**Background**

A builder of pallet conveyor plants needs a rail-guided transfer car. It takes a loaded pallet from one fixed roller lane, carries it along a short floor track and hands it to the next lane. Forklifts do this now, and the lanes wait for them.

**Goals**

- Carry one pallet, 800 or 1,000 mm wide and 1,200 mm long, of up to 1,500 kg.
- Match lanes whose rollers run at 17 m/min, 455 mm above the floor.
- Serve two lanes 1,344 mm apart. Change lanes loaded in 4 s and travel at up to 1 m/s.
- Stop within 6 mm of a lane's middle.
- Let a fitter replace any worn carrying element without taking the deck apart.

**Constraints**

- Track: 5.15 m between end stops, on a concrete floor that is uneven by up to 8 mm.
- If the controls fail at full speed and load, the car must still come to rest on its track.
- Nothing on the car higher than 900 mm, so that operators can see across it.
- The car goes in as one lift of at most 700 kg.
- Supply: 400 V three-phase, 10 A; 2.1 kW for motors and controls. Indoor use, IP54.
- Volume: 40 a year, built to order.
- Price: under €30,000 with its track.
- Maker: a steel fabricator for conveyors. It has no cylindrical grinder, and this volume pays for no patterns, moulds or press tools.

**Design reasoning**

**What the lanes ask**

I allow 600 kg for the car, so 2,100 kg moves. Between lanes it can gain speed for only half of 1,344 mm. At 0.5 m/s² it reaches √(0.5 × 1.344) = 0.82 m/s and needs 2 × 1.344 / 0.82 = 3.3 s. A short creep at the end makes about 3.5 s. Gaining speed takes 1,050 N, plus about 400 N of rolling resistance.

The car tips most while a pallet crosses the deck's end, when I count half of it, 750 kg, on the last roller.

**Fitting under 455 mm**

I want 250 mm polyurethane wheels on HEB 100 beams, whose tops lie at 120 mm. The wheel tops are then at 370. The deck needs 115 mm from its underside to its roller tops, so a deck above the wheels would stand at 485, which is too high. Wheels of 200 mm would give 435 and leave 20 mm for a frame. So the deck hangs between the wheel sets, and the wheels stand in housings beyond it, on a 1,420 mm wheelbase.

Power could come from a battery, a conductor rail or a cable. A battery needs charging time, and a conductor rail would put sliding contacts into the stop circuit. With under 3 m of travel, an energy chain is simplest. It runs at one side in a trough, its outer edge 782 mm from the track's middle. A centred 1,500 mm deck would end at 750 and leave the chain sticking out toward the lane. I shift the deck 75 mm that way, so that it covers the chain.

**Staying on the rails**

Flanged wheels on both rails would bind if the gauge varied. Instead, two pairs of 150 mm rollers grip the web of the right rail only, and the left wheels have no side guidance. Starting a pallet, the deck can push the car sideways with 108 N m / 0.04 m = 2,700 N, or 1,350 N on each of two rollers.

The right end roller is 370 mm outside the right rail. Half a pallet there tips the car with 7,360 N × 0.37 m = 2,720 N m, while the car's own weight, taken as centred, resists with 5,890 × 0.4 = 2,350 N m. The left wheels would lift, so two claws reach under the left rail's flange. At the left end the overhang is only 220 mm, and half a pallet leaves the car down. A whole one would tip it with 3,240 N m and lift the right wheels, so the level set between lane and deck must rule that out, or the right side needs claws too.

In a level handover the wheels carry most when a whole pallet is centred over the right rail. Each right wheel then bears about 8.8 kN, against a rating of 1,500 kg. Its 40 mm shaft spans 138 mm between bearings: 8,830 × 138 / 4 = 305 N m, or 57 MPa at the keyway. The rail spans 1,450 mm between sole plates and sees about 36 MPa. A whole pallet on the right end roller would raise the wheel load to 12.2 kN and both stresses 1.4 times.

**Driving both far wheels**

One driven wheel would push the car askew, so I drive the far pair. A single shaft through both housings would run in four bearings that never line up. Each wheel therefore has its own short shaft in two flange units, and a bought line shaft with two jaw couplings joins them.

A 1.5 kW motor with an 18:1 gearbox gives 1.02 m/s and 1,380 N rated, 2,070 N peak. The loaded start needs 1,450 N, so it uses the overload for under two seconds. The gearbox sits on the right shaft, and a torque arm with a rubber bush holds it. Lying forward, the 490 mm motor would reach 1,200 mm from the car's middle, 98 mm past a compressed buffer, and could strike whatever stands beside the end stop. It stands upright instead, 735 mm high.

**Moving the pallet**

Eight 80 mm rollers at 198.4 mm put six under a pallet, 250 kg each. Rollers rated at 500 kg would do for that, but if lane and deck differ in height, half a pallet, 750 kg, can come on the end roller at a handover. So all eight are rated at 750 kg and run on 25 mm axles in 6205 bearings, each of which then sees 3.7 kN against 7.8 kN static. One spare fits every place. One long chain round all eight would need tensioners and would have to come off for any repair. I use 40-link loops from roller to roller, with one 54-link chain from the motor to the two middle rollers. At 0.55 kW and 20:1 the rollers turn at 69 rpm, or 17.3 m/min, with 72 N m rated. A full pallet needs about 32 N m running and 62 N m starting.

The axles drop into seats open at the top. The deck beams are closed boxes 1,016 mm apart inside, and their screwed lids guide the pallet. The near lid also covers the chains.

**Stopping, and failing to stop**

Each lane has two floor flags, read by two inductive sensors of its own on the car, and both are on only within 5 mm of the lane's middle. The encoder positions the car, and the flag's edge corrects its count.

Past each lane a floor cam trips a limit switch that removes torque and drops the brake. The 20 N m brake gives 20 × 18 / 0.125 = 2,880 N at the wheels. With rolling resistance the loaded car stops from 1 m/s in 320 mm, plus 50 mm while the brake closes. The cams trip 380 mm before the buffers touch.

If that fails too, two buffers take 1,050 J over 140 mm, a mean of 3.75 kN each, or 4.8 kN if the drive still pushes with its 2,070 N. Foam stiffens steeply near its end, so I design each stop for 20 kN.

**Forty a year, without tooling**

The price and the volume rule out castings of our own. The chassis is S235 hollow section and laser-cut, folded sheet, welded in a jig and powder-coated. S355 goes where load is concentrated, as in the buffer seats, guide plates and torque arm. Bearing seats are bored after each wheel housing is welded, because welding would pull them out of line. Shafts are C45 bar bought ground to h6, so the shop only saws and faces it, mills keyways and taps one end of the drive shaft. Rollers, wheels, bearings, couplings and gearmotors are bought complete. The inverters are built onto the motors, which keeps the control box to 330 × 180 × 140 mm.

Both 10 mm cables leave the energy chain at a clamp on the tow arm. They follow a duct and a channel to the wheel cover and rise between the legs of the control stand. The near side's photocells and track sensors plug into one distributor.

**Setting it down**

Rails and stops stand on levelling screws and are then grouted, 5 to 15 mm deep, and anchored. Flat strips mark the floor. The inner guide rollers are already on the car, so it is lowered 55 mm beside its line and shifted across until they pass under the rail's flange. Outer rollers and claws follow, then the energy chain.

To change a roller, a fitter moves any photocell above it aside, lifts the lids, opens its chains, takes out two axle screws and raises it.

**Check against the brief**

- Payload: not yet met, and to be tested. Six rollers share 1,500 kg well inside their rating, and an end roller is rated for the 750 kg of half a pallet. But it could see nearly the whole 1,500 kg if it stands higher than the lane while the pallet's middle crosses it. How closely lane and deck must be set level, so that a loaded handover puts no more than 750 kg on either end roller, has still to be worked out from the give of pallet, deck and wheels, and tried under full load. The model sets no such limit.
- Pallet sizes: both fit, but a clear handover isn't shown. A 1,000 mm pallet has 8 mm each side, and a car 6 mm off leaves 2 mm for the pallet's tolerance and its place in the lane. The buyer must state both; the lids may need flared ends, which aren't in the model yet.
- Lane height and speed: met, 455 mm and 17.3 m/min.
- Lane change: 3.5 s by calculation, to be timed under load. Travel speed: met, 1.02 m/s from the drive, though between these lanes only the empty car has room to reach it.
- Stopping within 6 mm: the sensors allow 5; to be tested.
- Roller change: met. The wheels stand clear of the deck and drop out once claws and guide rollers are released, the car is raised and the wheel shafts are drawn.
- Track and floor: met, 5.15 m, with 10 mm of levelling.
- Runaway: to be tested. From 1 m/s, 370 mm of the 380 is used. From the drive's full 1.02 m/s the car needs about 384, so it would just touch the buffers. Empty, the driven wheels may slide under full braking, so both cases need a test. The front stop anchors each see about 20 × 302 / (2 × 245) = 12.3 kN, so the slab needs a pull test.
- Height: met, 792 mm over the cable loops.
- Lift: 600 kg estimated, to be weighed. The track, about 350 kg, travels separately.
- Supply: the motors peak at 7.4 A together, within the 10 A. Their 2.05 kW at the shafts would pass 2.1 kW with losses and controls, so the deck may run only while the car stands in a lane; the power drawn that way is to be measured.
- IP54: to be tested. The motors are IP55, the box is IP66 and the stop button IP65.
- Volume: met without patterns, moulds or press tools.
- Price: still to be costed before release. Bought units, folded sheet and the small control box serve it.

One more weak spot is the weld where the wheel housings lap the long beams. I estimate a 50 MPa swing per full pallet against a fatigue limit of 66, to be confirmed with strain gauges, also while a pallet crosses the right rail. There it puts 7.4 kN on each right wheel, twice its share midway between the rails. The swing for that position has to be worked out first; if it passes 66, the laps must be longer.

design.py (build123d, millimetres) builds the pieces and their assembly, and ends with product, the parts list, where each made piece names the folder of its shop programs. Its other words: bodies: what moves as one, the first standing still; joins: how the copies of a body hold; joints: a tree, each at 0 in the pose drawn; stops: copies that meet at the end of a range; loops: pins that close a linkage; couples: gears, screws, belts and cables; followers: pushed along until they touch; cables: drawn only; order: each copy with the way it comes from, and how far; show: about six seconds of the product at work; stands: false if it is held, hung or bolted down; mounted: what a wall, door or bench holds; part_of: the larger machine; carries: the load of its use; yearly: how many are made in a year; spec: the ratings, loads, sizes and flows of such a product; drives: what moves each axis; tools: tool points with their payload. Part 1 of 6:

FILE: design.py
"""Rail-guided pallet transfer car: a roller deck for 1,500 kg on a 5.15 m track, fed by an energy chain.

x runs across the rails, the way the pallet flows; y along the rails; z up from the floor.
"""

import math
from collections import namedtuple
from functools import cache

from build123d import *


# ---- Track
GAUGE = 800
RAIL = 100  # HEB 100 to EN 10365, as high as wide
RAIL_WEB, RAIL_FLANGE, RAIL_ROOT = 6, 10, 12
RAIL_LENGTH = 5150
FAR_STOP_Y = 1800
NEAR_STOP_Y = FAR_STOP_Y - RAIL_LENGTH
SOLE_T, SOLE_W, SOLE_L, SOLE_R = 15, 290, 120, 10
SOLE_FIRST_Y, SOLE_PITCH, SOLES = 1250, 1450, 4
SOLE_ANCHOR_X = 122  # outside the path of the guide rollers' hubs and pins
# The rails are levelled on M12 screws and then grouted: GROUT_T on the floor's highest spot, and up to 10 more where it lies lower.
GROUT_T, LEVEL_SCREW_X, LEVEL_SCREW_L = 5, 85, 25
RAIL_FOOT = GROUT_T + SOLE_T
RAIL_TOP = RAIL_FOOT + RAIL
STOP_W, STOP_TOP, STOP_T = 190, 445, 15
STOP_BASE_W, STOP_BASE_L, STOP_BASE_UNDER = 240, 280, 80
STOP_ANCHOR_X, STOP_ANCHOR_Y = 95, (-45, 165)
STOP_LEVEL_Y = sum(STOP_ANCHOR_Y) / 2
GUSSET_T, GUSSET_L, GUSSET_H, GUSSET_NOSE, GUSSET_X = 10, 165, 380, 25, 48
STRIP_W, STRIP_T = 30, 5
STRIP_X, STRIP_LENGTH, STRIP_Y, STRIP_SCREWS, STRIP_PITCH = (12, 228), 4400, -900, 5, 1050
GREY_STRIP_X, GREY_STRIP_END_Y, GREY_STRIP_LENGTH, GREY_STRIP_SCREWS, GREY_STRIP_PITCH = -235, -1073, 2000, 2, 1100
TAB_LENGTH = 70
STATIONS = (-1344, 0)  # the near and the far lane, in travel; the car stands at the far one
# Marks and cams are screwed to floor brackets, in slots that set them FLAG_SHIFT up or down to the levelled rails.
FLOOR_BRACKET_T, FLOOR_BRACKET_L, FLOOR_BRACKET_H, FLOOR_BRACKET_FOOT = 5, 110, 80, 70
FLOOR_ANCHOR_X, FLOOR_SHIFT, FLAG_SCREW_Y, FLAG_SCREW_Z, FLAG_SHIFT, FLAG_BOTTOM = 52, 8, 30, 62, 15, 32
MARK_L, MARK_T, MARK_SHELF, MARK_OFF = 120, 3, 35, 13
MARK_GAP, MARK_LAP = 5, 10  # air under a track sensor; both sensors are on only within half the lap of a lane's middle
# The final limits trip LIMIT_RUN before the buffers touch: 2,100 kg at 1 m/s take 320 on the brake, and 50 until it has closed.
# That is 178 past the far lane and 384 past the near one, whose marks reach 115.
LIMIT_RUN, BUFFER_STROKE = 380, 140
# CAM_LIFT turns the lever 61 degrees; with the car 3 high or low, 54 or 68.
CAM_T, CAM_LIFT, CAM_RAMP, CAM_RAMP_ANGLE, CAM_BRACKET_IN = 5, 14, 25, 30, 70
CAM_L = LIMIT_RUN + BUFFER_STROKE
CAM_BRACKET_Y = (CAM_BRACKET_IN, CAM_L - CAM_BRACKET_IN)

# ---- Wheels and their housings
WHEEL_D, WHEEL_W, WHEEL_Y = 250, 70, 710
WHEEL_RIM_D, WHEEL_RIM_T, WHEEL_WEB, WHEEL_HUB_D, WHEEL_HUB_L, WHEEL_EYE_D = 220, 12, 16, 110, 32, 28
TAPER_D, TAPER_SMALL_D, TAPER_SLIT, TAPER_SCREW_D, TAPER_SCREW_L, TAPER_SCREW_KEY = 70, 65.5, 1.5, 11, 22, 5  # taper bush 2012
AXLE_Z = RAIL_TOP + WHEEL_D / 2
SHAFT_D, SHAFT_FIT = 40, 0.01  # bar that is sold ground to h6
FIT = 0.05  # a sliding fit, off the shaft
END_PLAY = 0.5  # at each end of a deck roller, and over a guide roller's hub
KEY_W, KEY_H, KEY_L, LONG_KEY_L, KEY_DEEP, KEY_HUB_DEEP = 12, 8, 32, 110, 5, 3.3  # DIN 6885 for a 40 shaft
CHEEK_GAP, CHEEK_T, CHEEK_R, CHEEK_FLANGE = 100, 8, 10, 55
CHEEK_TOP, CHEEK_BOTTOM, CHEEK_FRONT_Y, CHEEK_FLANGE_Y = 430, 225, 1018, 768
CHEEK_NECK, CHEEK_LEVEL, CHEEK_LOBE, CHEEK_LOBE_RUN = 25, 47, 74, 25
# Each cheek runs on through a slot in the bearer and laps the long beam's side, so no weld crosses its lower, pulled edge.
CHEEK_LAP, CHEEK_LAP_TOE, CHEEK_SLOT_PLAY = 70, 30, 0.5
CHEEK_FACE = CHEEK_GAP / 2 + CHEEK_T
BRIDGE_T, BRIDGE_BOTTOM, BRIDGE_TOP = 6, 372, 428
SEAT_T, SEAT_TOP, SEAT_NOTCH_W = 12, 432, 110
BUFFER_Z, BUFFER_D, BUFFER_L = 307, 175, 200
BUFFER_PLATE, BUFFER_PLATE_T, BUFFER_BOLTS = 220, 12, 175
BUFFER_FOOT, BUFFER_WAIST_AT, BUFFER_WAIST_W, BUFFER_WAIST_DEEP, BUFFER_TAPER = 5, 62, 26, 7, 2.5
BUFFER_RINGS, BUFFER_RING_W = (35, 45, 55, 65, 75), 2.5
BUFFER_FORCE = 20000  # N on each buffer when the loaded car runs in at full speed
BUFFER_FACE_Y = CHEEK_FRONT_Y + SEAT_T + BUFFER_PLATE_T + BUFFER_L
TRAVEL = (NEAR_STOP_Y + BUFFER_FACE_Y, FAR_STOP_Y - BUFFER_FACE_Y)
UCF_D, UCF_BOLTS, UCF_HOLE, UCF_FLANGE, UCF_HIGH, UCF_HUB_D = 145, 120, 14, 11, 26, 98  # UCFC208
UCF_PILOT_D, UCF_PILOT_L, UCF_LEAD_IN = 100, 10, 0.5  # h9, in a seat bored H7
UCF_MIDDLE, UCF_SEAT_D, UCF_OUTER_W, UCF_RING_D, UCF_RING_FROM, UCF_RING_TO = 11, 80, 21, 51.8, -8, 41.2
UCF_GRUB_Z, UCF_GRUB_TURNS = 33.2, (-30, -150)
WELD_NUT, WELD_NUT_CORNERS, WELD_NUT_T = 19, 25, 9.5  # DIN 928 M12, on the cheeks' wheel side
IDLER_LENGTH = 210
# Each far wheel has a shaft of its own in two bearings; a line shaft with two jaw couplings joins them and takes up their offset.
COUPLING_X, COUPLING_D, COUPLING_HUB_L, COUPLING_GRIP, COUPLING_GAP, COUPLING_PLAY = 295, 80, 52, 40, 24, 2
COUPLING_JAWS, COUPLING_JAW_ANGLE, COUPLING_JAW_BORE, SPIDER_BORE = 4, 25, 48, 38
COUPLING_SLIT, COUPLING_SCREW_X, COUPLING_SCREW_Z, COUPLING_SCREW_SEAT, COUPLING_THREAD = 1, 29, (11, 29), 12, 16
LINE_TUBE_D, LINE_TUBE_WALL, LINE_END_L = 60, 4, 20
LINE_HALF, SHAFT_INNER_X = COUPLING_X - COUPLING_HUB_L - COUPLING_GAP, COUPLING_X - COUPLING_GRIP
COUPLING_KEY_X = COUPLING_X - COUPLING_GRIP / 2
EDGE = 0.8  # lead-in chamfers

# ---- Deck
PAYLOAD = 1500  # kg
DECK_X, DECK_LENGTH, DECK_Y = 75, 1500, 578
DECK_BOTTOM, DECK_TOP, ROLLER_Z = 340, 500, 415
BEAM_T, BEAM_R, BEAM_FOOT = 5, 5, 76
# The deck bolts stand where the outer row has no chain, and outside the inner row, so a slack strand meets only the smooth foot.
DECK_BOLT_X, DECK_BOLT_IN = (-400, -368, 400, 432), 28
CHAIN_WINDOW, TONGUE_W = (250, 28), 300  # the motor chain passes through beam and bearer here
SLOT_Z, SLOT_W, SLOT_FROM, SLOT_TO = 388, 7, 390, 735
PITCH, TEETH, CHAIN_ROLLER_D = 15.875, 15, 10.16  # ISO 606 10B-1
CHAIN_INSIDE, CHAIN_INNER_W, CHAIN_PLATE_T, CHAIN_PLATE_H, CHAIN_PIN_D, CHAIN_W = 9.65, 13.28, 1.6, 14.7, 5.08, 19.6
PITCH_R = PITCH / 2 / math.sin(math.pi / TEETH)
TIP_D, TOOTH_W, TOOTH_SIDE, TOOTH_SLOPE, TOOTH_SEAT_R, TOOTH_FLANK_R, TOOTH_SEAT_ANGLE = 83, 9, 1.5, 6, 5.25, 20.7, 67
LOOP_LINKS, MOTOR_LINKS = 40, 54
ROLLERS, ROLLER_D, ROLLER_WALL = 8, 80, 3
ROLLER_PITCH = (LOOP_LINKS - TEETH) / 2 * PITCH
ROLLER_X = [(i - (ROLLERS - 1) / 2) * ROLLER_PITCH for i in range(ROLLERS)]
AXLE_D, AXLE_LENGTH, AXLE_THREAD = 25, 2 * (DECK_Y - BEAM_T), 26
AXLE_SEAT_T, AXLE_SEAT_W, AXLE_SEAT_UNDER, AXLE_SEAT_SLOT, AXLE_SEAT_FLARE = 10, 64, 18, 25.5, 3
SEAT_SCREW_X, SEAT_SCREW_Z = 19, 34
AXLE_SPACER_D, AXLE_SPACER_BORE, AXLE_SPACER_L = 31, 25.2, 5.5
BEARING_D, BEARING_W, BEARING_RING_D, BEARING_SUNK = 52, 15, 34.2, 1  # 6205
BEARING_AT = AXLE_SEAT_T + AXLE_SPACER_L + END_PLAY
HUB_AT = BEARING_AT - BEARING_SUNK
HUB_D, HUB_BORE, HUB_COLLAR, HUB_SPIGOT = 58, 45, 4, 16
ROWS = (9, 33)  # middles of the two rows of teeth, from the hub's face
SPROCKET_HUB_L = 53  # to the tube
TUBE_LENGTH = AXLE_LENGTH - 2 * HUB_AT - SPROCKET_HUB_L - HUB_COLLAR
GUARD_T, GUARD_FACE, GUARD_PLAY, GUARD_SEAM = 3, 70, 3, 1
GUARD_SCREW_X, GUARD_SCREW_IN, GUARD_THREAD = 22, BEAM_T + AXLE_SEAT_T / 2, 12  # beside each roller, into its seat
BEAM_TOP, AXLE_SEAT_TOP = DECK_TOP - GUARD_T - GUARD_SEAM, DECK_TOP - GUARD_T
BEAM_END_SNIPE = 6

# ---- Chassis
TUBE_W, TUBE_H, TUBE_WALL, TUBE_R, TUBE_TOP = 100, 80, 5, 10, 322
TIE_Y = 220
BEARER_T, BEARER_R, BEARER_FLANGE, BEARER_BOTTOM = 6, 8, 60, 235
BEARER_LEFT, BEARER_STEP_X, BEARER_STEP_H, NEAR_BEARER_RIGHT, FAR_BEARER_RIGHT = -648, -612, 32, 565, 525
VENT_D = 10
CROSS_Y, CROSS_T, CROSS_R, CROSS_TOP, CROSS_BOTTOM, CROSS_FLANGE = 790, 6, 8, 422, 232, 40
CROSS_HALF = GAUGE / 2 - CHEEK_FACE
CROSS_LOBE, CROSS_LOBE_W, CROSS_RELIEF = 20, 52, 16
CROSS_HOLE_D, CROSS_ROWS, CROSS_HOLE_X = 7, (300, 325), (-188, -85, 195)
CROSS_END_HOLE_X, CROSS_END_HOLE_Z, CROSS_END_HOLE_D = 310, (235, 319), 11
LEDGE, LEDGE_WALL, LEDGE_R, LEDGE_LENGTH, LEDGE_BOTTOM, LEDGE_PLUG_T = 30, 2, 4, 452, 244, 4
GROMMET_HOLE, GROMMET_BORE, GROMMET_D, GROMMET_BARB_D, GROMMET_LIP = 20, 15, 26, 21.5, 2.5
CROSS_GROMMET_X, CROSS_GROMMET_Z = -250, 258
TRAY_X, TRAY_W, TRAY_H, TRAY_T, TRAY_LENGTH, TRAY_SLOTS, TRAY_SLOT = -290, 50, 22, 1.5, 1000, 9, (30, 9)
BEARER_GROMMET_Z, BEARER_GROMMET_PITCH = 285, 30
NEAR_GROMMET_X = [TRAY_X + k * BEARER_GROMMET_PITCH for k in (0, 1)]
FAR_GROMMET_X = [TRAY_X + k * BEARER_GROMMET_PITCH for k in (-1, 0, 1, 2)]
LUG_X, LUG_W, LUG_H, SPARE_HOLE = -176, 36, 20, (-134, 275)
CHANNEL_W, CHANNEL_H, CHANNEL_T, CHANNEL_LENGTH, CHANNEL_GAP = 40, 25, 3, 1000, 3
MOTOR_PLATE_Y, MOTOR_PLATE_T, MOTOR_LOBE_W, MOTOR_LOBE_UNDER, MOTOR_WINDOW, MOTOR_SHIFT = -480, 10, 260, 80, 88, 8
MOTOR_PLATE_TOP = DECK_BOTTOM - BEARER_T - GUARD_SEAM
CASING_T, CASING_DEEP, CASING_UNDER, CASING_RELIEF, CASING_SCREW_Z = 2, 58, 66, 6, (-48, -10)  # round the motor sprocket

# ---- Guide rollers, on the web of the right rail
GUIDE_D, GUIDE_W, GUIDE_Y = 150, 40, 440
GUIDE_HUB_L, GUIDE_BORE, GUIDE_RIM_D, GUIDE_BOSS_D, GUIDE_WALL, GUIDE_RIBS = 50, 20, 130, 57, 6, 6
GUIDE_BEARING_D, GUIDE_BEARING_W = 47, 14  # 6204
GUIDE_X = (RAIL_WEB + GUIDE_D) / 2
GUIDE_Z = RAIL_FOOT + RAIL / 2 - GUIDE_HUB_L / 2
GUIDE_PLATE_L, GUIDE_PLATE_W, GUIDE_PLATE_T, GUIDE_SLOT_W, GUIDE_SLOT_END = 216, 90, 20, 20.5, 75
GUIDE_PLATE_Z = TUBE_TOP - TUBE_H - GUIDE_PLATE_T
PIN_D, PIN_COLLAR_D, PIN_COLLAR_L, PIN_TIP, PIN_STUD_D, PIN_STUD_L, PIN_THREAD_L = 40, 25, 4, 4, 20, 50, 34
PIN_FLATS, PIN_FLATS_L, PIN_FLATS_Z = 36, 20, 145  # for a spanner
CLIP_GROOVE_D, CLIP_GROOVE_W, CLIP_T, CLIP_W, CLIP_LUG, CLIP_GAP = 19, 1.3, 1.2, 2.6, 4, 3.6  # DIN 471 for a 20 shaft
KEEPER_T, KEEPER_SCREW_Y, KEEPER_THREAD, JACK_L = 10, 30, 16, 40

# ---- Hold-down claws, under the top flange of the left rail
CLAW_X, CLAW_W, CLAW_T, CLAW_TOE_X, CLAW_TOE_H, CLAW_GAP = 90, 56, 10, 25, 24, 1.5
CLAW_BOLT_Z, CLAW_SHIFT, CLAW_TOP = (256, 300), 3, 322

# ---- Gearmotors: the output turns about x, the motor stands along z
Gearmotor = namedtuple("Gearmotor", "half radius face bolts sleeve neck d fins_from fins_to top box_turn gland_side ratio")
TRAVEL_UNIT = Gearmotor(66, 75, 66, 84, 55, 140, 170, 172, 338, 490, 0, -1, 18)
DECK_UNIT = Gearmotor(55, 62, 80, 104, 30, 110, 140, 135, 262, 390, -90, 1, 20)
CASE_WALL, CASE_SIDE, CASE_FLANGE, CASE_THREAD, UNIT_BEARING_W, UNIT_PLAY = 9, 22, 12, 18, 14, 0.1
ROTOR_SHAFT_D, ROTOR_BEARING_D, SHIELD_T, FINS, FIN_T, COWL_T = 24, 52, 14, 32, 3, 1.5
BRAKE_L, BRAKE_DISC_T, ENCODER_D, ENCODER_L, FAN_L, FAN_BLADES = 46, 8, 58, 24, 36, 7
FRAME_PAD_W, FRAME_PAD_PROUD = 90, 4
RELEASE_TURN, RELEASE_LIFT, RELEASE_REACH, RELEASE_ROD_D, RELEASE_GRIP = -30, 10, 170, 8, (16, 45)  # the travel brake's hand release
RELEASE_YOKE_D, RELEASE_YOKE_T, RELEASE_YOKE_H, RELEASE_PIN_L = 140, 4, 14, 14
TERMINAL_W, TERMINAL_H, TERMINAL_GLAND_D, TERMINAL_GLAND_L, TERMINAL_GLAND_PITCH = 96, 8, 20, 18, 30
INVERTER, INVERTER_FINS, INVERTER_FIN_H = (120, 75, 180), 11, 20  # built on in place of the terminal box
TRAVEL_UNIT_X, SLEEVE_L, SLEEVE_RING_T, SLEEVE_RING_BORE = 600, 140, 2, 18
SLEEVE_END_X = TRAVEL_UNIT_X + SLEEVE_L / 2
SHAFT_FROM, SHAFT_TO, SHAFT_THREAD = SHAFT_INNER_X, SLEEVE_END_X - SLEEVE_RING_T, 28
STUB_TO = (GAUGE + IDLER_LENGTH) / 2
KEYWAYS = ((COUPLING_KEY_X, KEY_L), (GAUGE / 2, KEY_L), (TRAVEL_UNIT_X, LONG_KEY_L))  # middle and length
END_WASHER_T = 6
# The arm's pin stands in the cheek's stiff corner, between top flange and buffer seat.
ARM_T, ARM_RING_D, ARM_BORE, ARM_REACH, ARM_RISE, ARM_EYE_D = 10, 150, 64, 230, 100, 80
BUSH_D, BUSH_L, BUSH_RUBBER_L, BUSH_SHELL, BUSH_SLEEVE_D, BUSH_BORE = 50, 44, 40, 2, 30, 20
BUSH_PRESS = 0.08  # the bush is this much larger than its eye
ARM_X = TRAVEL_UNIT_X - TRAVEL_UNIT.face - ARM_T / 2
ARM_PIN_D, ARM_PIN_SPIGOT, ARM_PIN_SHORT, ARM_PIN_THREAD = 40, (13.2, 6), 1, 28
ARM_PIN_L = ARM_X - BUSH_L / 2 - GAUGE / 2 - CHEEK_FACE
OUTPUT_D, OUTPUT_L, OUTPUT_KEY_W, OUTPUT_KEY_TOP, OUTPUT_KEY_L = 25, 32, 8, 15.5, 25  # DIN 6885 for a 25 shaft
PINION_HUB_D, PINION_L, PINION_SCREW_Z = 57, 30, 15
ROW_Y = [-AXLE_LENGTH / 2 + HUB_AT + row for row in ROWS]
MOTOR_SPAN = ((MOTOR_LINKS - TEETH) * PITCH - ROLLER_PITCH) / 2
MOTOR_Z = ROLLER_Z - math.sqrt(MOTOR_SPAN**2 - (ROLLER_PITCH / 2) ** 2)

# ---- Energy chain and the cable way
LINK_PITCH, LINK_H, LINK_W, LINK_PLATE, LINK_PLAY, LINK_PIN_D, LINK_BAR_W, LINK_BAR_T = 56, 50, 125, 4, 0.3, 20, 18, 5
BEND_HINGES, LOWER_LINKS, UPPER_LINKS, FIRST_FREE_LINK = 8, 40, 31, 35
BEND_ANGLE = 180 / BEND_HINGES
LINKS = LOWER_LINKS + BEND_HINGES - 1 + UPPER_LINKS
LINK_BACK_BEND = 15
ENERGY_X, ENERGY_END_Y, ENERGY_END_L, ENERGY_SCREW_X, ENERGY_SCREW_AT = 720, -600, 80, 35, 60
TROUGH_LEG, TROUGH_T, TROUGH_W, TROUGH_FROM, TROUGH_LENGTH = 40, 4, 140, -130, 3400
FOOT_L, FOOT_W, FOOT_H, FOOT_SCREW_Z, FOOT_ANCHOR_X = 55, 60, 38, 27, 35
FOOT_Y = (-1625, -675, 0, 675, 1625)  # from the trough's middle
FEED_PLATE_W, FEED_PLATE_L, FEED_ANCHOR, CONNECTOR_Y = 170, 330, (65, (130, 300)), 110
CONNECTOR, CONNECTOR_FOOT_W, CONNECTOR_FOOT_T, CONNECTOR_SCREW_X = (70, 60, 64), 104, 4.5, 44
ENERGY_Z = TROUGH_T + LINK_H / 2
ENERGY_FIXED_Y = ENERGY_END_Y + (LOWER_LINKS - UPPER_LINKS) * LINK_PITCH
ENERGY_TOP_Z = ENERGY_Z + LINK_PITCH / math.tan(math.radians(BEND_ANGLE / 2))
TOW_T, TOW_R, TOW_FROM, TOW_TO, TOW_TOP, TOW_H, TOW_FLANGE = 5, 5, 492, 790, 290, 50, 45
TOW_PAD_FROM, TOW_PAD_DEEP, TOW_BOLT_X, TOW_BOLT_Z = 650, 132, (506, 528, 550), 256
RELIEF, RELIEF_Y = (66, 20, 35), -500  # the cable clamp behind the energy chain
DUCT_X, DUCT_W, DUCT_H, DUCT_WALL, DUCT_R, DUCT_FROM, DUCT_SCREW_Y, DUCT_ACCESS_D = 740, 80, 50, 3, 6, -480, -460, 14
CABLE_BEND = 3.05  # bend radius, in diameters
CHAIN_LANES = (-4, 30)  # supply and control cable, across the energy chain
CHAIN_CABLE_D = (10, 10)
RELIEF_X = ENERGY_X + sum(CHAIN_LANES) / 2
CHANNEL_LANES = {"supply": (0, 9), "control": (11, 9), "motor": (-11, 8.5), "bus": (-6, 18)}
TRAY_LANES = (-16, -5, 6, 17)  # trunk, deck bus, deck feed, near limit
STAND_LANES = {1: -52, 2: -36, 3: -20, 4: 0, 5: 20, 6: 36, 7: 52}  # by gland, across the stand
# The wheel cover roofs the far left wheel and its coupling, and carries the cables from the channel to the stand.
HOOD_T, HOOD_R, HOOD_FRONT, HOOD_BACK, HOOD_RIGHT, HOOD_NOTCH = 3, 12, 643, 826, -105, (90, 18)
HOOD_STUD_X, HOOD_STUD_Y, HOOD_STUD, HOOD_STUD_HOLE = 86, 798, (7.5, 1, 16), 8  # ISO 13918 PT M6: flange, its height, length
HOOD_LAYERS = (0.5, 11, 15, 19.5)  # undersides of the cables that lie and cross on it
HOOD_LEFT, HOOD_TOP = -(GAUGE + CHEEK_GAP) / 2 - CHEEK_FLANGE, CHEEK_TOP + HOOD_T
HOOD_FOOT = DECK_BOTTOM + (CHEEK_TOP - CHEEK_NECK - DECK_BOTTOM) * (HOOD_FRONT + HOOD_T - DECK_Y - CHEEK_LEVEL) / (CHEEK_FLANGE_Y - DECK_Y - CHEEK_LEVEL)
TIE_SLOT, TIE_SLOT_Y, TIE_SLOT_Z = (12, 5), (700, 725, 750, 785), 368  # for cable ties
TIE_SLOT_X, TIE_APRON_X = (-444, -410, -372, -305, -275, -245, -215, -180, -150, -120), (-335, -305, -275, -245, -215, -180, -150, -120)

# ---- Sensors
ROD_D, ROD_OFF, ROD_BOTTOM, ROD_LENGTH, ROD_BEND_R = 12, 16, 372, 205, 18
NEAR_ROD_X, CRANKED_ROD_X, CRANKED_CLAMP_X, CRANKED_OVER = (-608, 766), -400, -565, 15
# The light beams rise across the deck, so that they cut a pallet's top boards, 122 to 144 above the rollers (EN 13698-1).
REFLECTOR_X, REFLECTOR_Z, REFLECTOR, REFLECTOR_ROD_LENGTH = (-580, -350, 730), 605, (38, 44, 12), 252
CLAMP_L, CLAMP_DEEP, CLAMP_BACK, CLAMP_FRONT, CLAMP_SCREW, CLAMP_SLIT = 22, 26, 10, 22, 13, 1.5
HEAD_Z, HEAD_T, HEAD_W, HEAD_H, HEAD_ARM, HEAD_OFF = 540, 2, 30, 60, 26, 33
CELL, CELL_SCREWS, CELL_THREAD, CELL_LENS_D, CELL_LENS_UP = (18, 45, 30), 30, 10, 12, 14
#.
LEAN_T, LEAN_W, LEAN_ANGLE, LEAN_FOOT, LEAN_L, LEAN_CELL_AT, LEAN_UNDER, LEAN_ROLLER = 5, 56, 20, 48, 146, 83, 12, 2
BARREL_D, BARREL_UNDER, BARREL_OVER, BARREL_PLUG_D, BARREL_PLUG_L, BARREL_NUT, BARREL_NUT_T = 18, 62, 16, 14, 16, 24, 4  # M18 x 1
BARREL_HOLE = BARREL_D + 0.5
SHELF_Z, SHELF_T, SHELF_R, SHELF_DEEP, SHELF_SENSOR = 178, 5, 8, 50, 30
HANGER_X, HANGER_W, HANGER_TOP, HANGER_BAR_W, HANGER_BAR_H, HANGER_SENSOR_X, HANGER_BLOCK_H = 91, 50, 345, 182, 26, 49, 50
SENSOR_ARM_X, SENSOR_ARM, SENSOR_ARM_T, SENSOR_ARM_L = -66, 70, 8, 275
BRACKET_X, BRACKET_LEG, BRACKET_T, BRACKET_BOTTOM, BRACKET_TOP, BRACKET_BOLT_X, BRACKET_BOLT_Z = 145, 50, 5, 170, 322, 118, (253, 298)
SWITCH, SWITCH_OVER, SWITCH_SCREWS, SWITCH_HEAD, SWITCH_PLUG_UP, SWITCH_PLUG_OUT = (31, 52, 30), 10, 20, (24, 20), 20, 52  # EN 50047
SWITCH_Z, SWITCH_IN = 219, 22
LEVER_DOWN, LEVER_L, LEVER_W, LEVER_T, LEVER_GAP, LEVER_SHAFT_D, LEVER_ROLLER_D, LEVER_ROLLER_W, LEVER_SWING = 52, 27, 12, 3, 1, 7, 18, 10, 70
LEVER_ROLLER_OUT = SWITCH[2] + LEVER_GAP + LEVER_T + LEVER_ROLLER_W / 2
CAM_TOP = SWITCH_Z - LEVER_DOWN - LEVER_L - LEVER_ROLLER_D / 2 + CAM_LIFT
SPLITTER, SPLITTER_X, SPLITTER_Z, SPLITTER_SCREWS = (108, 90, 24), 108, 336, (88, 71)
SPLITTER_PLUG_D, SPLITTER_PLUG_L = 15, 30  # M12 plugs
SPLITTER_FOOT_W, SPLITTER_FOOT_H = 20, 5
SPLITTER_PORTS = [(x, z) for x in (-24, 24) for z in (-24, 0, 24)] + [(0, 0)]

# ---- Control stand
STAND_X, STAND_Y, STAND_W, STAND_T, STAND_BOTTOM, STAND_TOP = -GAUGE / 2, 830, 360, 5, 555, 745
LEG_X, LEG_W, LEG_DEEP, LEG_WALL, LEG_R, LEG_TOP, LEG_PLUG_T = 84, 40, 30, 2.5, 5, 740, 5
LEG_Y = STAND_Y + STAND_T + LEG_DEEP / 2
TIE_BAR_D, TIE_BAR_Y, TIE_BAR_Z, TIE_BAR_L = 8, LEG_Y + 8, (546, 734), 2 * LEG_X - LEG_W  # the rising cables are tied to these
TUBE_PLUG_DEEP, TUBE_PLUG_SKIN, TUBE_PLUG_RIB, TUBE_PLUG_RIBS = 13, 1.6, 1.2, 4
RIVET_NUT_D, RIVET_NUT_HEAD, RIVET_NUT_T, RIVET_NUT_L, RIVET_NUT_NECK, RIVET_NUT_NECK_L = 9, 13, 1.5, 14, 7.2, 7.5  # M6
CONDUIT_X, CONDUIT_D, CONDUIT_WALL, CONDUIT_BOTTOM, CONDUIT_LENGTH = (-90, 60), 16, 1.5, 450, 295
PCLIP_Z, PCLIP_W, PCLIP_T, PCLIP_REACH = (580, 720), 12, 2, 20
BOX_W, BOX_H, BOX_DEEP, BOX_T, BOX_R, BOX_RIM, BOX_CORNER, BOX_Z = 330, 180, 140, 1.5, 4, 10, 24, 640
BOX_Y = LEG_Y + LEG_DEEP / 2 + RIVET_NUT_T
BOX_SCREW_Z, POST_D, POST_L, POST_IN, POST_THREAD, HAT_BOSS_D, HAT_BOSS_H = 50, 12, 20, 11, 15, 10, 8
GASKET_IN, GASKET_W, GASKET_T, COVER_GAP, COVER_SKIRT, COVER_PLAY = 1, 6, 4.4, 3, 14, 1  # the posts leave COVER_GAP for the foam
# Box, cover and chassis each have a welded M6 earth stud that holds nothing else; its flange is kept free of paint.
EARTH_STUD, BOX_STUD, COVER_STUD, CHASSIS_STUD_Z = (12, 2, 12), (-98, 68), (-80, 60), 465  # flange, its height, length; places
COVER_Y = BOX_DEEP + COVER_GAP
SEAL_D, SEAL_BORE, SEAL_T, SEAL_LIP_D, SEAL_LIP_T = 11, 6.7, 1, 8.4, 1.3  # bonded seals where screws pass through the box
RING_D, RING_HOLE, RING_T, RING_REACH, RING_BARREL = 12, 6.4, 1, 16, (5.6, 3.6, 6)  # M6 ring terminal
GLANDS, GLAND_PITCH, GLAND_Y, GLAND_D, GLAND_HEX, GLAND_H, GLAND_THREAD, GLAND_BORE, GLAND_NUT_T = 9, 28, 45, 16, 19, 24, 8, 10.4, 4  # M16 x 1.5
GLAND_X = [(k - (GLANDS - 1) / 2) * GLAND_PITCH for k in range(GLANDS)]
EARTH_GLAND_X = -60  # in the box's floor, for the chassis's earth wire
LOOP_TOP = BOX_Z + BOX_H / 2 + GLAND_H + 33
HAT_W, HAT_H, HAT_FLOOR, HAT_T, HAT_LENGTH, HAT_Z, HAT_SCREW_X = 35, 7.5, 27, 1, 304, -15, 147  # EN 60715
MODULE_BACK = 4.5
MODULES = {  # middle along the rail, width, height, depth
    "Input module": (-101, 52, 100, 75),
    "Terminal row": (-29, 90, 80, 64),
    "Safety relay": (28.5, 22.5, 100, 92),
    "Signal terminals": (79.5, 77, 60, 60),
    "Power supply": (130.5, 22.5, 90, 100),
}
PLUG, PLUG_X, PLUG_Z, COVER_LEAD_PITCH = (30, 20, 16), 59, -12, 3.4  # the cover's leads end in it
BUTTON_X, BUTTON_Z, BUTTON_D, BUTTON_HOLE, BUTTON_COLLAR_D, BUTTON_HEAD_D = 75, 45, 22, 22.3, 29.5, 40
BUTTON_COLLAR_H, BUTTON_HEAD_H, BUTTON_RISE, BUTTON_NECK, BUTTON_NUT, BUTTON_NUT_H, BUTTON_BLOCK = 11, 19, 39, 13, 27, 6, (30, 38, 34)
RESET_X, KEY_SWITCH_X, BEZEL_POCKET_D, BEZEL_FLOOR, BEZEL_PLAY, BEZEL_LUG = 0, -45, 22.8, 1, 0.3, (3, 2.4)
RESET_STROKE, KEY_TURN, KEY_RISE, KEY_BOW, KEY_BLADE = 4, 90, 42, (24, 20), (8, 2)

# ---- ISO metric fasteners
THREAD = {4: 0.7, 5: 0.8, 6: 1, 8: 1.25, 10: 1.5, 12: 1.75, 16: 2, 20: 2.5}
CLEAR = {4: 4.5, 5: 5.5, 6: 6.6, 8: 9, 10: 11, 12: 13.5, 16: 17.5}
HEXAGON = {8: (13, 5.3, 6.8), 12: (18, 7.5, 10.8), 20: (30, 12.5, 18)}  # flats, head, nut
FLANGE_BOLT = {6: (10, 6.6, 14.2), 8: (13, 8.1, 18), 10: (15, 9.2, 22.3), 12: (16, 11.5, 26.6), 16: (21, 14.4, 35)}  # DIN 6921
LOCK_NUT = {20: (24, 28.2, 24)}  # ISO 7040: height, collar at its foot and top
FLANGE_NUT = {6: (10, 6, 14.2), 12: (18, 12, 26)}  # DIN 6923
SOCKET_HEAD = {4: (7, 4, 3), 5: (8.5, 5, 4), 6: (10, 6, 5), 8: (13, 8, 6), 12: (18, 12, 10)}  # head, its height, key
BUTTON_HEAD = {4: (7.6, 2.2, 2.5), 5: (9.5, 2.75, 3), 6: (10.5, 3.3, 4)}
SUNK_HEAD_D = 11.2  # ISO 10642 M5
WASHER = {20: (37, 21, 3)}  # ISO 7089
ANCHOR_THREAD = {5: 6.5, 6: 7.5, 8: 10.3, 12: 14.5}  # a concrete screw is named by its drill; its thread is larger
ANCHOR_HOLE = {5: 7, 6: 9, 8: 12, 12: 16}

UP, DOWN, LEFT, RIGHT, FRONT, BACK = (0, 0, 1), (0, 0, -1), (-1, 0, 0), (1, 0, 0), (0, -1, 0), (0, 1, 0)
ON = (Align.CENTER, Align.CENTER, Align.MIN)
UNDER = (Align.CENTER, Align.CENTER, Align.MAX)
SIDES = (-1, 1)


def place(at, z=UP, x=None):
    """A place whose z axis, and x axis if given, point the ways named."""
    return Location(Plane(at, x_dir=x, z_dir=z))


def polar(radius, angle):
    return radius * math.cos(math.radians(angle)), radius * math.sin(math.radians(angle))


def outline(*corners):
    """A polygon that faces +z whichever way its corners run."""
    turn = sum(a[0] * b[1] - b[0] * a[1] for a, b in zip(corners, corners[1:] + corners[:1]))
    with BuildSketch() as shape:
        Polygon(*(corners if turn > 0 else corners[::-1]), align=None)
    return shape.sketch


def folded(corners, t, r):
    """The section of a sheet of thickness t, folded square with inner radius r; corners run along its outside."""
    outer = [Vector(*p) for p in corners]
    ways = [(b - a).normalized() for a, b in zip(outer, outer[1:])]
    inward = [Vector(-w.Y, w.X) * math.copysign(t, ways[0].cross(ways[1]).Z) for w in ways]
    shifts = [inward[0], *(a + b for a, b in zip(inward, inward[1:])), inward[-1]]
    inner = [p + s for p, s in zip(outer, shifts)]
    with BuildSketch() as section:
        add(outline(*[(p.X, p.Y) for p in outer + inner[::-1]]))
        for bends, radius in ((inner[1:-1], r), (outer[1:-1], r + t)):
            fillet([section.vertices().sort_by_distance(bend)[0] for bend in bends], radius)
    return section.sketch


def hollow_section(w, h, wall, r):
    with BuildSketch() as section:
        RectangleRounded(w, h, r)
        RectangleRounded(w - 2 * wall, h - 2 * wall, r - wall, mode=Mode.SUBTRACT)
    return section.sketch


def angle_section(leg, t):
    return outline((0, 0), (leg, 0), (leg, t), (t, t), (t, leg), (0, leg))


def tap_drill(d):
    return round(d - THREAD[d] + 0.01, 1) if d != 12 else 10.2


def blind_thread(d, depth):
    """What drill and tap take out below z = 0; the drill goes three pitches deeper."""
    core, deep = tap_drill(d) / 2, depth + 3 * THREAD[d]
    with BuildPart() as hole:
        revolve(Plane.XZ * outline((0, 0), (d / 2, 0), (d / 2, -depth), (core, -depth), (core, -deep), (0, -deep - 0.6 * core)), Axis.Z)
    return hole.part


def sleeve(d, bore, length, edge=0):
    with BuildPart() as ring:
        Cylinder(d / 2, length, align=ON)
        Cylinder(bore / 2, length, align=ON, mode=Mode.SUBTRACT)
        if edge:
            chamfer(ring.edges().filter_by(GeomType.CIRCLE), edge)
    return ring.part


# ================================================================ Chassis: one MAG weldment, powder-coated


@cache
def make_long_beam():
    with BuildPart() as beam:
        extrude(hollow_section(TUBE_W, TUBE_H, TUBE_WALL, TUBE_R), DECK_Y - BEARER_T, both=True)
    return beam.part


@cache
def make_cross_tie():
    with BuildPart() as tie:
        extrude(hollow_section(TUBE_W, TUBE_H, TUBE_WALL, TUBE_R), (GAUGE - TUBE_W) / 2, both=True)
        with Locations(place((0, TUBE_H / 2, TRAY_X), BACK)):
            Hole(5 / 2, TUBE_WALL + 1)  # M5 for the wire tray
        with Locations(place((0, -TUBE_H / 2, 0), FRONT)):
            Hole(VENT_D / 2, TUBE_WALL + 1)
    return tie.part


def bearer(way, right, grommets):
    """The angle under a deck beam, from its outer top edge; way is the sign of y toward the deck's middle."""
    deep = DECK_BOTTOM - BEARER_BOTTOM
    with BuildPart() as angle:
        section = folded([(0, -deep), (0, 0), (way * BEARER_FLANGE, 0)], BEARER_T, BEARER_R)
        extrude(Plane.YZ.offset(BEARER_LEFT) * section, right - BEARER_LEFT, dir=RIGHT)
        with BuildSketch(Plane.XZ):
            with Locations((BEARER_STEP_X, -BEARER_STEP_H)):
                RectangleRounded(deep, deep, BEARER_T, align=(Align.MAX, Align.MAX))
            with Locations(*[(s * GAUGE / 2, TUBE_TOP - TUBE_H / 2 - DECK_BOTTOM) for s in SIDES]):
                Circle(VENT_D / 2)  # vents the long beams
            with Locations(*[(s * GAUGE / 2 + k * (CHEEK_GAP + CHEEK_T) / 2, TUBE_TOP - DECK_BOTTOM) for s in SIDES for k in SIDES]):
                Rectangle(CHEEK_T + CHEEK_SLOT_PLAY, deep, align=(Align.CENTER, Align.MAX))  # the cheeks pass through
            with Locations(*[(x, BEARER_GROMMET_Z - DECK_BOTTOM) for x in grommets]):
                Circle(GROMMET_HOLE / 2)
            with Locations(*[(-GAUGE / 2 - CLAW_X, z - DECK_BOTTOM) for z in CLAW_BOLT_Z]):
                Circle(CLEAR[12] / 2)  # for the hold-down claw
        extrude(amount=BEARER_T, both=True, mode=Mode.SUBTRACT)
        with Locations(*[(DECK_X + x, way * DECK_BOLT_IN) for x in DECK_BOLT_X]):
            Hole(CLEAR[12] / 2, BEARER_T)
    return angle.part


@cache
def make_near_bearer():
    with BuildPart() as angle:
        add(bearer(1, NEAR_BEARER_RIGHT, NEAR_GROMMET_X))
        with Locations((DECK_X, BEARER_FLANGE, 0)):  # a tongue that roofs the motor sprocket
            Box(TONGUE_W, DECK_Y + MOTOR_PLATE_Y - BEARER_FLANGE, BEARER_T, align=(Align.CENTER, Align.MIN, Align.MAX))
        with BuildSketch(), Locations((DECK_X, DECK_Y + ROW_Y[1])):
            RectangleRounded(*CHAIN_WINDOW, BEARER_T)
        extrude(amount=-BEARER_T, mode=Mode.SUBTRACT)
        with Locations(*[place((x, 0, TOW_BOLT_Z - DECK_BOTTOM), FRONT) for x in TOW_BOLT_X]):
            Hole(6 / 2, BEARER_T)  # M6 for the tow arm
    return angle.part


@cache
def make_far_bearer():
    with BuildPart() as angle:
        add(bearer(-1, FAR_BEARER_RIGHT, FAR_GROMMET_X))
        with Locations((LUG_X, 0, BEARER_BOTTOM - DECK_BOTTOM)):
            Box(LUG_W, BEARER_T, LUG_H, align=(Align.CENTER, Align.MAX, Align.MAX))
        with Locations(place((SPARE_HOLE[0], 0, SPARE_HOLE[1] - DECK_BOTTOM), BACK)):
            Hole(CROSS_END_HOLE_D / 2, BEARER_T)
        with Locations(*[place((BRACKET_BOLT_X, 0, z - DECK_BOTTOM), BACK) for z in BRACKET_BOLT_Z]):
            Hole(8 / 2, BEARER_T)  # M8 for the sensor bracket
    return angle.part


@cache
def make_right_cheek():
    """One side of a wheel housing, from the axle on its wheel side; y points to the buffer.

    Two cheeks, their bridge and their buffer seat are welded first, and both bearing seats are then bored in line.
    The bolt holes are drilled from the seats, and their nuts are tacked on at the outer corners, a flat against a plug in the seat.
    The two housings of an axle are welded to the frame on one mandrel through these seats.
    """
    rear, front, flange = DECK_Y - WHEEL_Y, CHEEK_FRONT_Y - WHEEL_Y, CHEEK_FLANGE_Y - WHEEL_Y
    top, bottom, deck, foot = CHEEK_TOP - AXLE_Z, CHEEK_BOTTOM - AXLE_Z, DECK_BOTTOM - AXLE_Z, TUBE_TOP - TUBE_H - AXLE_Z
    tip = rear - BEARER_T - CHEEK_LAP
    with BuildPart() as cheek:
        extrude(Plane.XZ.offset(-tip) * folded([(0, -CHEEK_LOBE), (0, top), (CHEEK_FLANGE, top)], CHEEK_T, CHEEK_R), front - tip, dir=BACK)
        with BuildSketch(Plane.YZ) as side:
            add(outline((tip, foot), (tip + CHEEK_LAP_TOE, foot), (-CHEEK_LOBE, -CHEEK_LOBE), (CHEEK_LOBE, -CHEEK_LOBE),
                        (CHEEK_LOBE + CHEEK_LOBE_RUN, bottom), (front, bottom), (front, top), (flange, top), (flange, top - CHEEK_NECK),
                        (rear + CHEEK_LEVEL, deck), (rear, deck), (rear, foot + TUBE_H), (tip, foot + TUBE_H)))
            fillet(side.vertices().sort_by_distance((tip + CHEEK_LAP_TOE, foot))[0], CHEEK_LAP_TOE)
            Circle(UCF_PILOT_D / 2, mode=Mode.SUBTRACT)
            with PolarLocations(UCF_BOLTS / 2, 4, 45):
                Circle(CLEAR[12] / 2, mode=Mode.SUBTRACT)
            with Locations((ARM_REACH, ARM_RISE)):
                Circle(CLEAR[12] / 2, mode=Mode.SUBTRACT)  # centres the arm pin, or takes a lifting eye
        extrude(amount=CHEEK_FLANGE, mode=Mode.INTERSECT)
        chamfer(cheek.edges().filter_by(GeomType.CIRCLE).group_by(SortBy.RADIUS)[-1].sort_by(Axis.X)[-1], UCF_LEAD_IN)
    return cheek.part


@cache
def make_left_cheek():
    with BuildPart() as cheek:
        mirror(make_right_cheek(), Plane.YZ)
    return cheek.part


@cache
def make_bridge():
    with BuildPart() as bridge:
        Box(CHEEK_GAP, BRIDGE_TOP - BRIDGE_BOTTOM, BRIDGE_T, align=ON)
    return bridge.part


@cache
def make_buffer_seat():
    with BuildPart() as seat:
        with BuildSketch() as plate:
            with Locations((0, -BUFFER_PLATE / 2)):
                Rectangle(BUFFER_PLATE, SEAT_TOP - BUFFER_Z + BUFFER_PLATE / 2, align=(Align.CENTER, Align.MIN))
            with Locations((0, BUFFER_PLATE / 2)):
                Rectangle(SEAT_NOTCH_W, BUFFER_PLATE, align=(Align.CENTER, Align.MIN), mode=Mode.SUBTRACT)
            fillet(plate.vertices(), SEAT_T / 2)
            with GridLocations(BUFFER_BOLTS, BUFFER_BOLTS, 2, 2):
                Circle(12 / 2, mode=Mode.SUBTRACT)  # M12
        extrude(amount=SEAT_T)
    return seat.part


@cache
def make_cross_beam():
    """From the middle of its outer face at floor level; the flange points to +y."""
    low = CROSS_BOTTOM - CROSS_LOBE
    with BuildPart() as beam:
        extrude(Plane.YZ * folded([(0, low), (0, CROSS_TOP), (CROSS_FLANGE, CROSS_TOP)], CROSS_T, CROSS_R), CROSS_HALF, both=True)
        with BuildSketch(Plane.XZ):
            inner = CROSS_HALF - CROSS_LOBE_W
            add(outline((-inner, low), (inner, low), (inner - CROSS_LOBE, CROSS_BOTTOM), (CROSS_LOBE - inner, CROSS_BOTTOM)))
            with Locations(*[(s * CROSS_HALF, CROSS_TOP) for s in SIDES]):
                Rectangle(2 * CROSS_RELIEF, 2 * CROSS_RELIEF)  # clears the cheeks' bends
            with Locations(*[(x, z) for x in CROSS_HOLE_X for z in CROSS_ROWS]):
                Circle(CROSS_HOLE_D / 2)
            with Locations(*[(s * CROSS_END_HOLE_X, z) for s in SIDES for z in CROSS_END_HOLE_Z]):
                Circle(CROSS_END_HOLE_D / 2)
            with Locations((SPLITTER_X, SPLITTER_Z)), GridLocations(*SPLITTER_SCREWS, 2, 2):
                Circle(6 / 2)  # M6 for the sensor splitter
            with Locations(*[(HANGER_X, z) for z in CROSS_ROWS]):
                Circle(6 / 2)  # M6 for the sensor hanger
            with Locations((CROSS_GROMMET_X, CROSS_GROMMET_Z)):
                Circle(GROMMET_HOLE / 2)
        extrude(amount=-CROSS_FLANGE, mode=Mode.SUBTRACT)
    return beam.part


@cache
def make_ledge():
    with BuildPart() as ledge:
        extrude(hollow_section(LEDGE, LEDGE, LEDGE_WALL, LEDGE_R), LEDGE_LENGTH / 2, both=True)
    return ledge.part


@cache
def make_motor_plate():
    """Carries the deck gearmotor in slots, from its output axis"""
    left, right, top = -(GAUGE - TUBE_W) / 2 - DECK_X, (GAUGE - TUBE_W) / 2 - DECK_X, TUBE_TOP - MOTOR_Z
    low, half, hump = top - TUBE_H, MOTOR_LOBE_W / 2, MOTOR_PLATE_TOP - MOTOR_Z
    with BuildPart() as plate:
        with BuildSketch() as shape:
            add(outline((left, top), (left, low), (-half, low), (-half, -MOTOR_LOBE_UNDER), (half, -MOTOR_LOBE_UNDER), (half, low), (right, low),
                        (right, top), (half, top), (half, hump), (-half, hump), (-half, top)))
            fillet(shape.vertices().filter_by_position(Axis.X, -half, half), MOTOR_PLATE_T / 2)
            SlotCenterToCenter(2 * MOTOR_SHIFT, MOTOR_WINDOW, rotation=90, mode=Mode.SUBTRACT)
            with GridLocations(DECK_UNIT.bolts, DECK_UNIT.bolts, 2, 2):
                SlotCenterToCenter(2 * MOTOR_SHIFT, CLEAR[10], rotation=90, mode=Mode.SUBTRACT)
        extrude(amount=MOTOR_PLATE_T)
        with Locations(place((TRAY_X - DECK_X, top, MOTOR_PLATE_T / 2), BACK)):
            add(blind_thread(5, 10), mode=Mode.SUBTRACT)  # for the wire tray
        with Locations(*[place((s * half, z, MOTOR_PLATE_T / 2), (s, 0, 0)) for s in SIDES for z in CASING_SCREW_Z]):
            add(blind_thread(5, 10), mode=Mode.SUBTRACT)  # for the sprocket casing
    return plate.part


@cache
def make_guide_plate():
    """Holds a pair of guide pins in open slots"""
    with BuildPart() as plate:
        with BuildSketch():
            Rectangle(GUIDE_PLATE_L, GUIDE_PLATE_W)
            with Locations(*[(s * GUIDE_PLATE_L / 2, 0) for s in SIDES]):
                SlotCenterToCenter(GUIDE_PLATE_L - 2 * GUIDE_SLOT_END, GUIDE_SLOT_W, mode=Mode.SUBTRACT)
        extrude(amount=GUIDE_PLATE_T)
        with Locations(*[place((s * GUIDE_PLATE_L / 2, k * KEEPER_SCREW_Y, GUIDE_PLATE_T / 2), (s, 0, 0)) for s in SIDES for k in SIDES]):
            add(blind_thread(8, KEEPER_THREAD + 2), mode=Mode.SUBTRACT)
    return plate.part


@cache
def make_sensor_arm():
    with BuildPart() as arm:
        extrude(angle_section(SENSOR_ARM, SENSOR_ARM_T), SENSOR_ARM_L)
        with Locations(*[place((0, LEDGE_BOTTOM - SWITCH_Z, SWITCH_IN + s * SWITCH_SCREWS / 2), LEFT) for s in SIDES]):
            Hole(4 / 2, SENSOR_ARM_T)  # M4 for the near limit switch
    return arm.part


@cache
def make_cable_channel():
    """Lies on the far cheeks behind the deck"""
    with BuildPart() as channel:
        with BuildSketch():
            Rectangle(CHANNEL_W, CHANNEL_H, align=(Align.CENTER, Align.MIN))
            with Locations((0, CHANNEL_T)):
                Rectangle(CHANNEL_W - 2 * CHANNEL_T, CHANNEL_H, align=(Align.CENTER, Align.MIN), mode=Mode.SUBTRACT)
        extrude(amount=CHANNEL_LENGTH / 2, both=True)
    return channel.part

@cache
def make_stand_leg():
    """Its holes take the control box's rivet nuts"""
    with BuildPart() as leg:
        extrude(hollow_section(LEG_W, LEG_DEEP, LEG_WALL, LEG_R), LEG_TOP - CHEEK_TOP)
        with Locations(*[place((0, LEG_DEEP / 2, BOX_Z + s * BOX_SCREW_Z - CHEEK_TOP), BACK) for s in SIDES]):
            Hole(RIVET_NUT_D / 2, LEG_WALL + 1)
    return leg.part


@cache
def make_tie_bar():
    with BuildPart() as bar:
        Cylinder(TIE_BAR_D / 2, TIE_BAR_L)
    return bar.part


@cache
def make_stand_plate():
    with BuildPart() as plate:
        with BuildSketch():
            RectangleRounded(STAND_W, STAND_TOP - STAND_BOTTOM, STAND_T, align=(Align.CENTER, Align.MIN))
            with Locations(*[(x - PCLIP_REACH, z - STAND_BOTTOM) for x in CONDUIT_X for z in PCLIP_Z]):
                Circle(5 / 2, mode=Mode.SUBTRACT)  # M5 for the conduit clips
        extrude(amount=STAND_T)
    return plate.part


# ================================================================ Running gear


def keyed_shaft(start, end, keyways):
    with BuildPart() as shaft:
        with Locations((0, 0, start)):
            Cylinder((SHAFT_D - SHAFT_FIT) / 2, end - start, align=ON)
        chamfer(shaft.edges().filter_by(GeomType.CIRCLE), EDGE)
        with BuildSketch(Plane.ZX.offset(SHAFT_D / 2 - KEY_DEEP)):
            for middle, length in keyways:
                with Locations((middle, 0)):
                    SlotOverall(length, KEY_W)
        extrude(amount=KEY_H, mode=Mode.SUBTRACT)
    return shaft.part


@cache
def make_drive_shaft():
    """Through a coupling, the far right wheel and the gearbox, which the end bolt clamps against its end; from the track's middle."""
    with BuildPart() as shaft:
        add(keyed_shaft(SHAFT_FROM, SHAFT_TO, KEYWAYS))
        with Locations((0, 0, SHAFT_TO)):
            add(blind_thread(16, SHAFT_THREAD), mode=Mode.SUBTRACT)
    return shaft.part


@cache
def make_stub_shaft():
    """Through the other coupling and the far left wheel; from the track's middle."""
    return keyed_shaft(SHAFT_FROM, STUB_TO, KEYWAYS[:2])


@cache
def make_idler_shaft():
    return keyed_shaft(-IDLER_LENGTH / 2, IDLER_LENGTH / 2, [(0, KEY_L)])


@cache
def make_end_washer():
    return sleeve(TRAVEL_UNIT.sleeve, CLEAR[16], END_WASHER_T)


@cache
def make_torque_arm():
    with BuildPart() as arm:
        with BuildSketch():
            with BuildLine():
                lean = math.degrees(math.atan2(ARM_RISE, ARM_REACH))
                spread = math.degrees(math.acos((ARM_RING_D - ARM_EYE_D) / 2 / math.hypot(ARM_REACH, ARM_RISE)))
                ring = CenterArc((0, 0), ARM_RING_D / 2, lean + spread, 360 - 2 * spread)
                eye = CenterArc((ARM_REACH, ARM_RISE), ARM_EYE_D / 2, lean - spread, 2 * spread)
                Line(ring @ 1, eye @ 0)
                Line(eye @ 1, ring @ 0)
            make_face()
            Circle(ARM_BORE / 2, mode=Mode.SUBTRACT)
            with GridLocations(TRAVEL_UNIT.bolts, TRAVEL_UNIT.bolts, 2, 2):
                Circle(CLEAR[10] / 2, mode=Mode.SUBTRACT)
            with Locations((ARM_REACH, ARM_RISE)):
                Circle(BUSH_D / 2, mode=Mode.SUBTRACT)  # H7, for the rubber bush
        extrude(amount=ARM_T)
    return arm.part


def arm_pin_profile():
    """Radius and height, from the cheek's face: spigot, body, and a journal a little shorter than the bush's sleeve."""
    spigot, deep = ARM_PIN_SPIGOT[0] / 2, ARM_PIN_SPIGOT[1]
    r, journal, end = ARM_PIN_D / 2, (BUSH_BORE - FIT) / 2, ARM_PIN_L + BUSH_L - ARM_PIN_SHORT
    return [(0, -deep), (spigot - EDGE, -deep), (spigot, EDGE - deep), (spigot, 0), (r, 0), (r, ARM_PIN_L - EDGE), (r - EDGE, ARM_PIN_L),
            (journal, ARM_PIN_L), (journal, end - EDGE), (journal - EDGE, end), (0, end)]


@cache
def make_arm_pin():
    """Welded to the outer far right cheek; it takes the torque arm's push."""
    with BuildPart() as pin:
        revolve(Plane.XZ * outline(*arm_pin_profile()), Axis.Z)
        with Locations((0, 0, arm_pin_profile()[-1][1])):
            add(blind_thread(12, ARM_PIN_THREAD), mode=Mode.SUBTRACT)
    return pin.part


def guide_pin_profile():
    """Radius and height, from the underside of the roller's hub: journal, collar, body and M20 stud."""
    journal, body, stud = (GUIDE_BORE - FIT) / 2, GUIDE_HUB_L + PIN_COLLAR_L, GUIDE_PLATE_Z - GUIDE_Z
    collar, end = GUIDE_HUB_L + END_PLAY, stud + PIN_STUD_L
    return [(0, -PIN_TIP), (journal - EDGE, -PIN_TIP), (journal, EDGE - PIN_TIP), (journal, collar), (PIN_COLLAR_D / 2, collar),
            (PIN_COLLAR_D / 2, body), (PIN_D / 2 - EDGE, body), (PIN_D / 2, body + EDGE), (PIN_D / 2, stud - EDGE), (PIN_D / 2 - EDGE, stud),
            (PIN_STUD_D / 2, stud), (PIN_STUD_D / 2, end - 2), (PIN_STUD_D / 2 - 2, end), (0, end)]


@cache
def make_guide_pin():
    with BuildPart() as pin:
        revolve(Plane.XZ * outline(*guide_pin_profile()), Axis.Z)
        with Locations((0, 0, -CLIP_T)):
            add(sleeve(PIN_D, CLIP_GROOVE_D, CLIP_GROOVE_W), mode=Mode.SUBTRACT)
        with Locations(*[(0, s * (PIN_FLATS + PIN_D) / 2, PIN_FLATS_Z) for s in SIDES]):
            Box(PIN_D, PIN_D, PIN_FLATS_L, mode=Mode.SUBTRACT)
    return pin.part


@cache
def make_keeper():
    """Closes a guide slot and carries the jack screw that sets its roller to the rail."""
    with BuildPart() as keeper:
        Box(GUIDE_PLATE_W, GUIDE_PLATE_T, KEEPER_T, align=ON)
        with Locations((0, 0, KEEPER_T)):
            Hole(8 / 2)  # M8
            with GridLocations(2 * KEEPER_SCREW_Y, 0, 2, 1):
                Hole(CLEAR[8] / 2)
    return keeper.part


@cache
def make_claw():
    """Keeps the left wheels down while a pallet stands on the deck's right end; from the floor under its rail. Slots set its gap."""
    back, front, toe = -CLAW_X - CLAW_W / 2, -CLAW_X + CLAW_W / 2, RAIL_TOP - RAIL_FLANGE - CLAW_GAP
    with BuildPart() as claw:
        with BuildSketch() as shape:
            add(outline((back, CLAW_TOP), (back, toe), (back + CLAW_TOE_H, toe - CLAW_TOE_H), (-CLAW_TOE_X, toe - CLAW_TOE_H), (-CLAW_TOE_X, toe),
                        (front, toe), (front, CLAW_TOP)))
            fillet(shape.vertices(), CLAW_T / 2)
            with Locations(*[(-CLAW_X, z) for z in CLAW_BOLT_Z]):
                SlotCenterToCenter(2 * CLAW_SHIFT, CLEAR[12], rotation=90, mode=Mode.SUBTRACT)
        extrude(amount=CLAW_T)
    return claw.part


# ================================================================ Roller deck


@cache
def make_deck_beam():
    """From the middle of its outer face at the height of the rollers' axes; +y points into the deck."""
    top, bottom = BEAM_TOP - ROLLER_Z, DECK_BOTTOM - ROLLER_Z
    with BuildPart() as beam:
        section = folded([(BEAM_FOOT, bottom), (0, bottom), (0, top)], BEAM_T, BEAM_R)
        extrude(Plane.YZ * section, DECK_LENGTH / 2, both=True)
        with BuildSketch(Plane.XZ):
            with Locations(*[(x, 0) for x in ROLLER_X]):
                Circle(CLEAR[12] / 2)
                with Locations(*[(s * SEAT_SCREW_X, SEAT_SCREW_Z) for s in SIDES]):
                    Circle(CLEAR[6] / 2)
            with Locations(*[(s * (SLOT_FROM + SLOT_TO) / 2, SLOT_Z - ROLLER_Z) for s in SIDES]):
                SlotOverall(SLOT_TO - SLOT_FROM, SLOT_W)  # the sensor rods shift along these
        extrude(amount=-BEAM_T, mode=Mode.SUBTRACT)
        with BuildSketch(Plane.XY.offset(bottom)):
            with Locations(*sorted({(s * x, DECK_BOLT_IN) for x in DECK_BOLT_X for s in SIDES})):
                Circle(CLEAR[12] / 2)  # both ways round, so that one beam serves both sides
            with Locations(*[(s * (DUCT_X - DECK_X), DECK_BOLT_IN) for s in SIDES]):
                Circle(5 / 2)  # M5 for the cable duct
            with Locations((0, DECK_Y + ROW_Y[1])):
                RectangleRounded(*CHAIN_WINDOW, BEAM_T)
        extrude(amount=BEAM_T, mode=Mode.SUBTRACT)
    return beam.part


@cache
def make_beam_wall():
    """Stands on a deck beam's foot and closes it under the rollers; from the height of their axes."""
    with BuildPart() as wall:
        with BuildSketch():
            with Locations((0, -GUARD_SEAM)):
                Rectangle(DECK_LENGTH, ROLLER_Z - DECK_BOTTOM - BEAM_T - GUARD_SEAM, align=(Align.CENTER, Align.MAX))
            with Locations(*[(x, 0) for x in ROLLER_X]):
                Circle(ROLLER_D / 2 + GUARD_PLAY, mode=Mode.SUBTRACT)
        extrude(amount=GUARD_T)
    return wall.part


@cache
def make_beam_end():
    """Closes the end of a deck beam"""
    inner, bottom, top, snipe = GUARD_FACE - GUARD_T, DECK_BOTTOM + BEAM_T - ROLLER_Z, BEAM_TOP - ROLLER_Z, BEAM_END_SNIPE
    with BuildPart() as end:
        extrude(outline((BEAM_T + snipe, bottom), (inner, bottom), (inner, top - snipe), (inner - snipe, top), (BEAM_T, top), (BEAM_T, bottom + snipe)), GUARD_T)
    return end.part
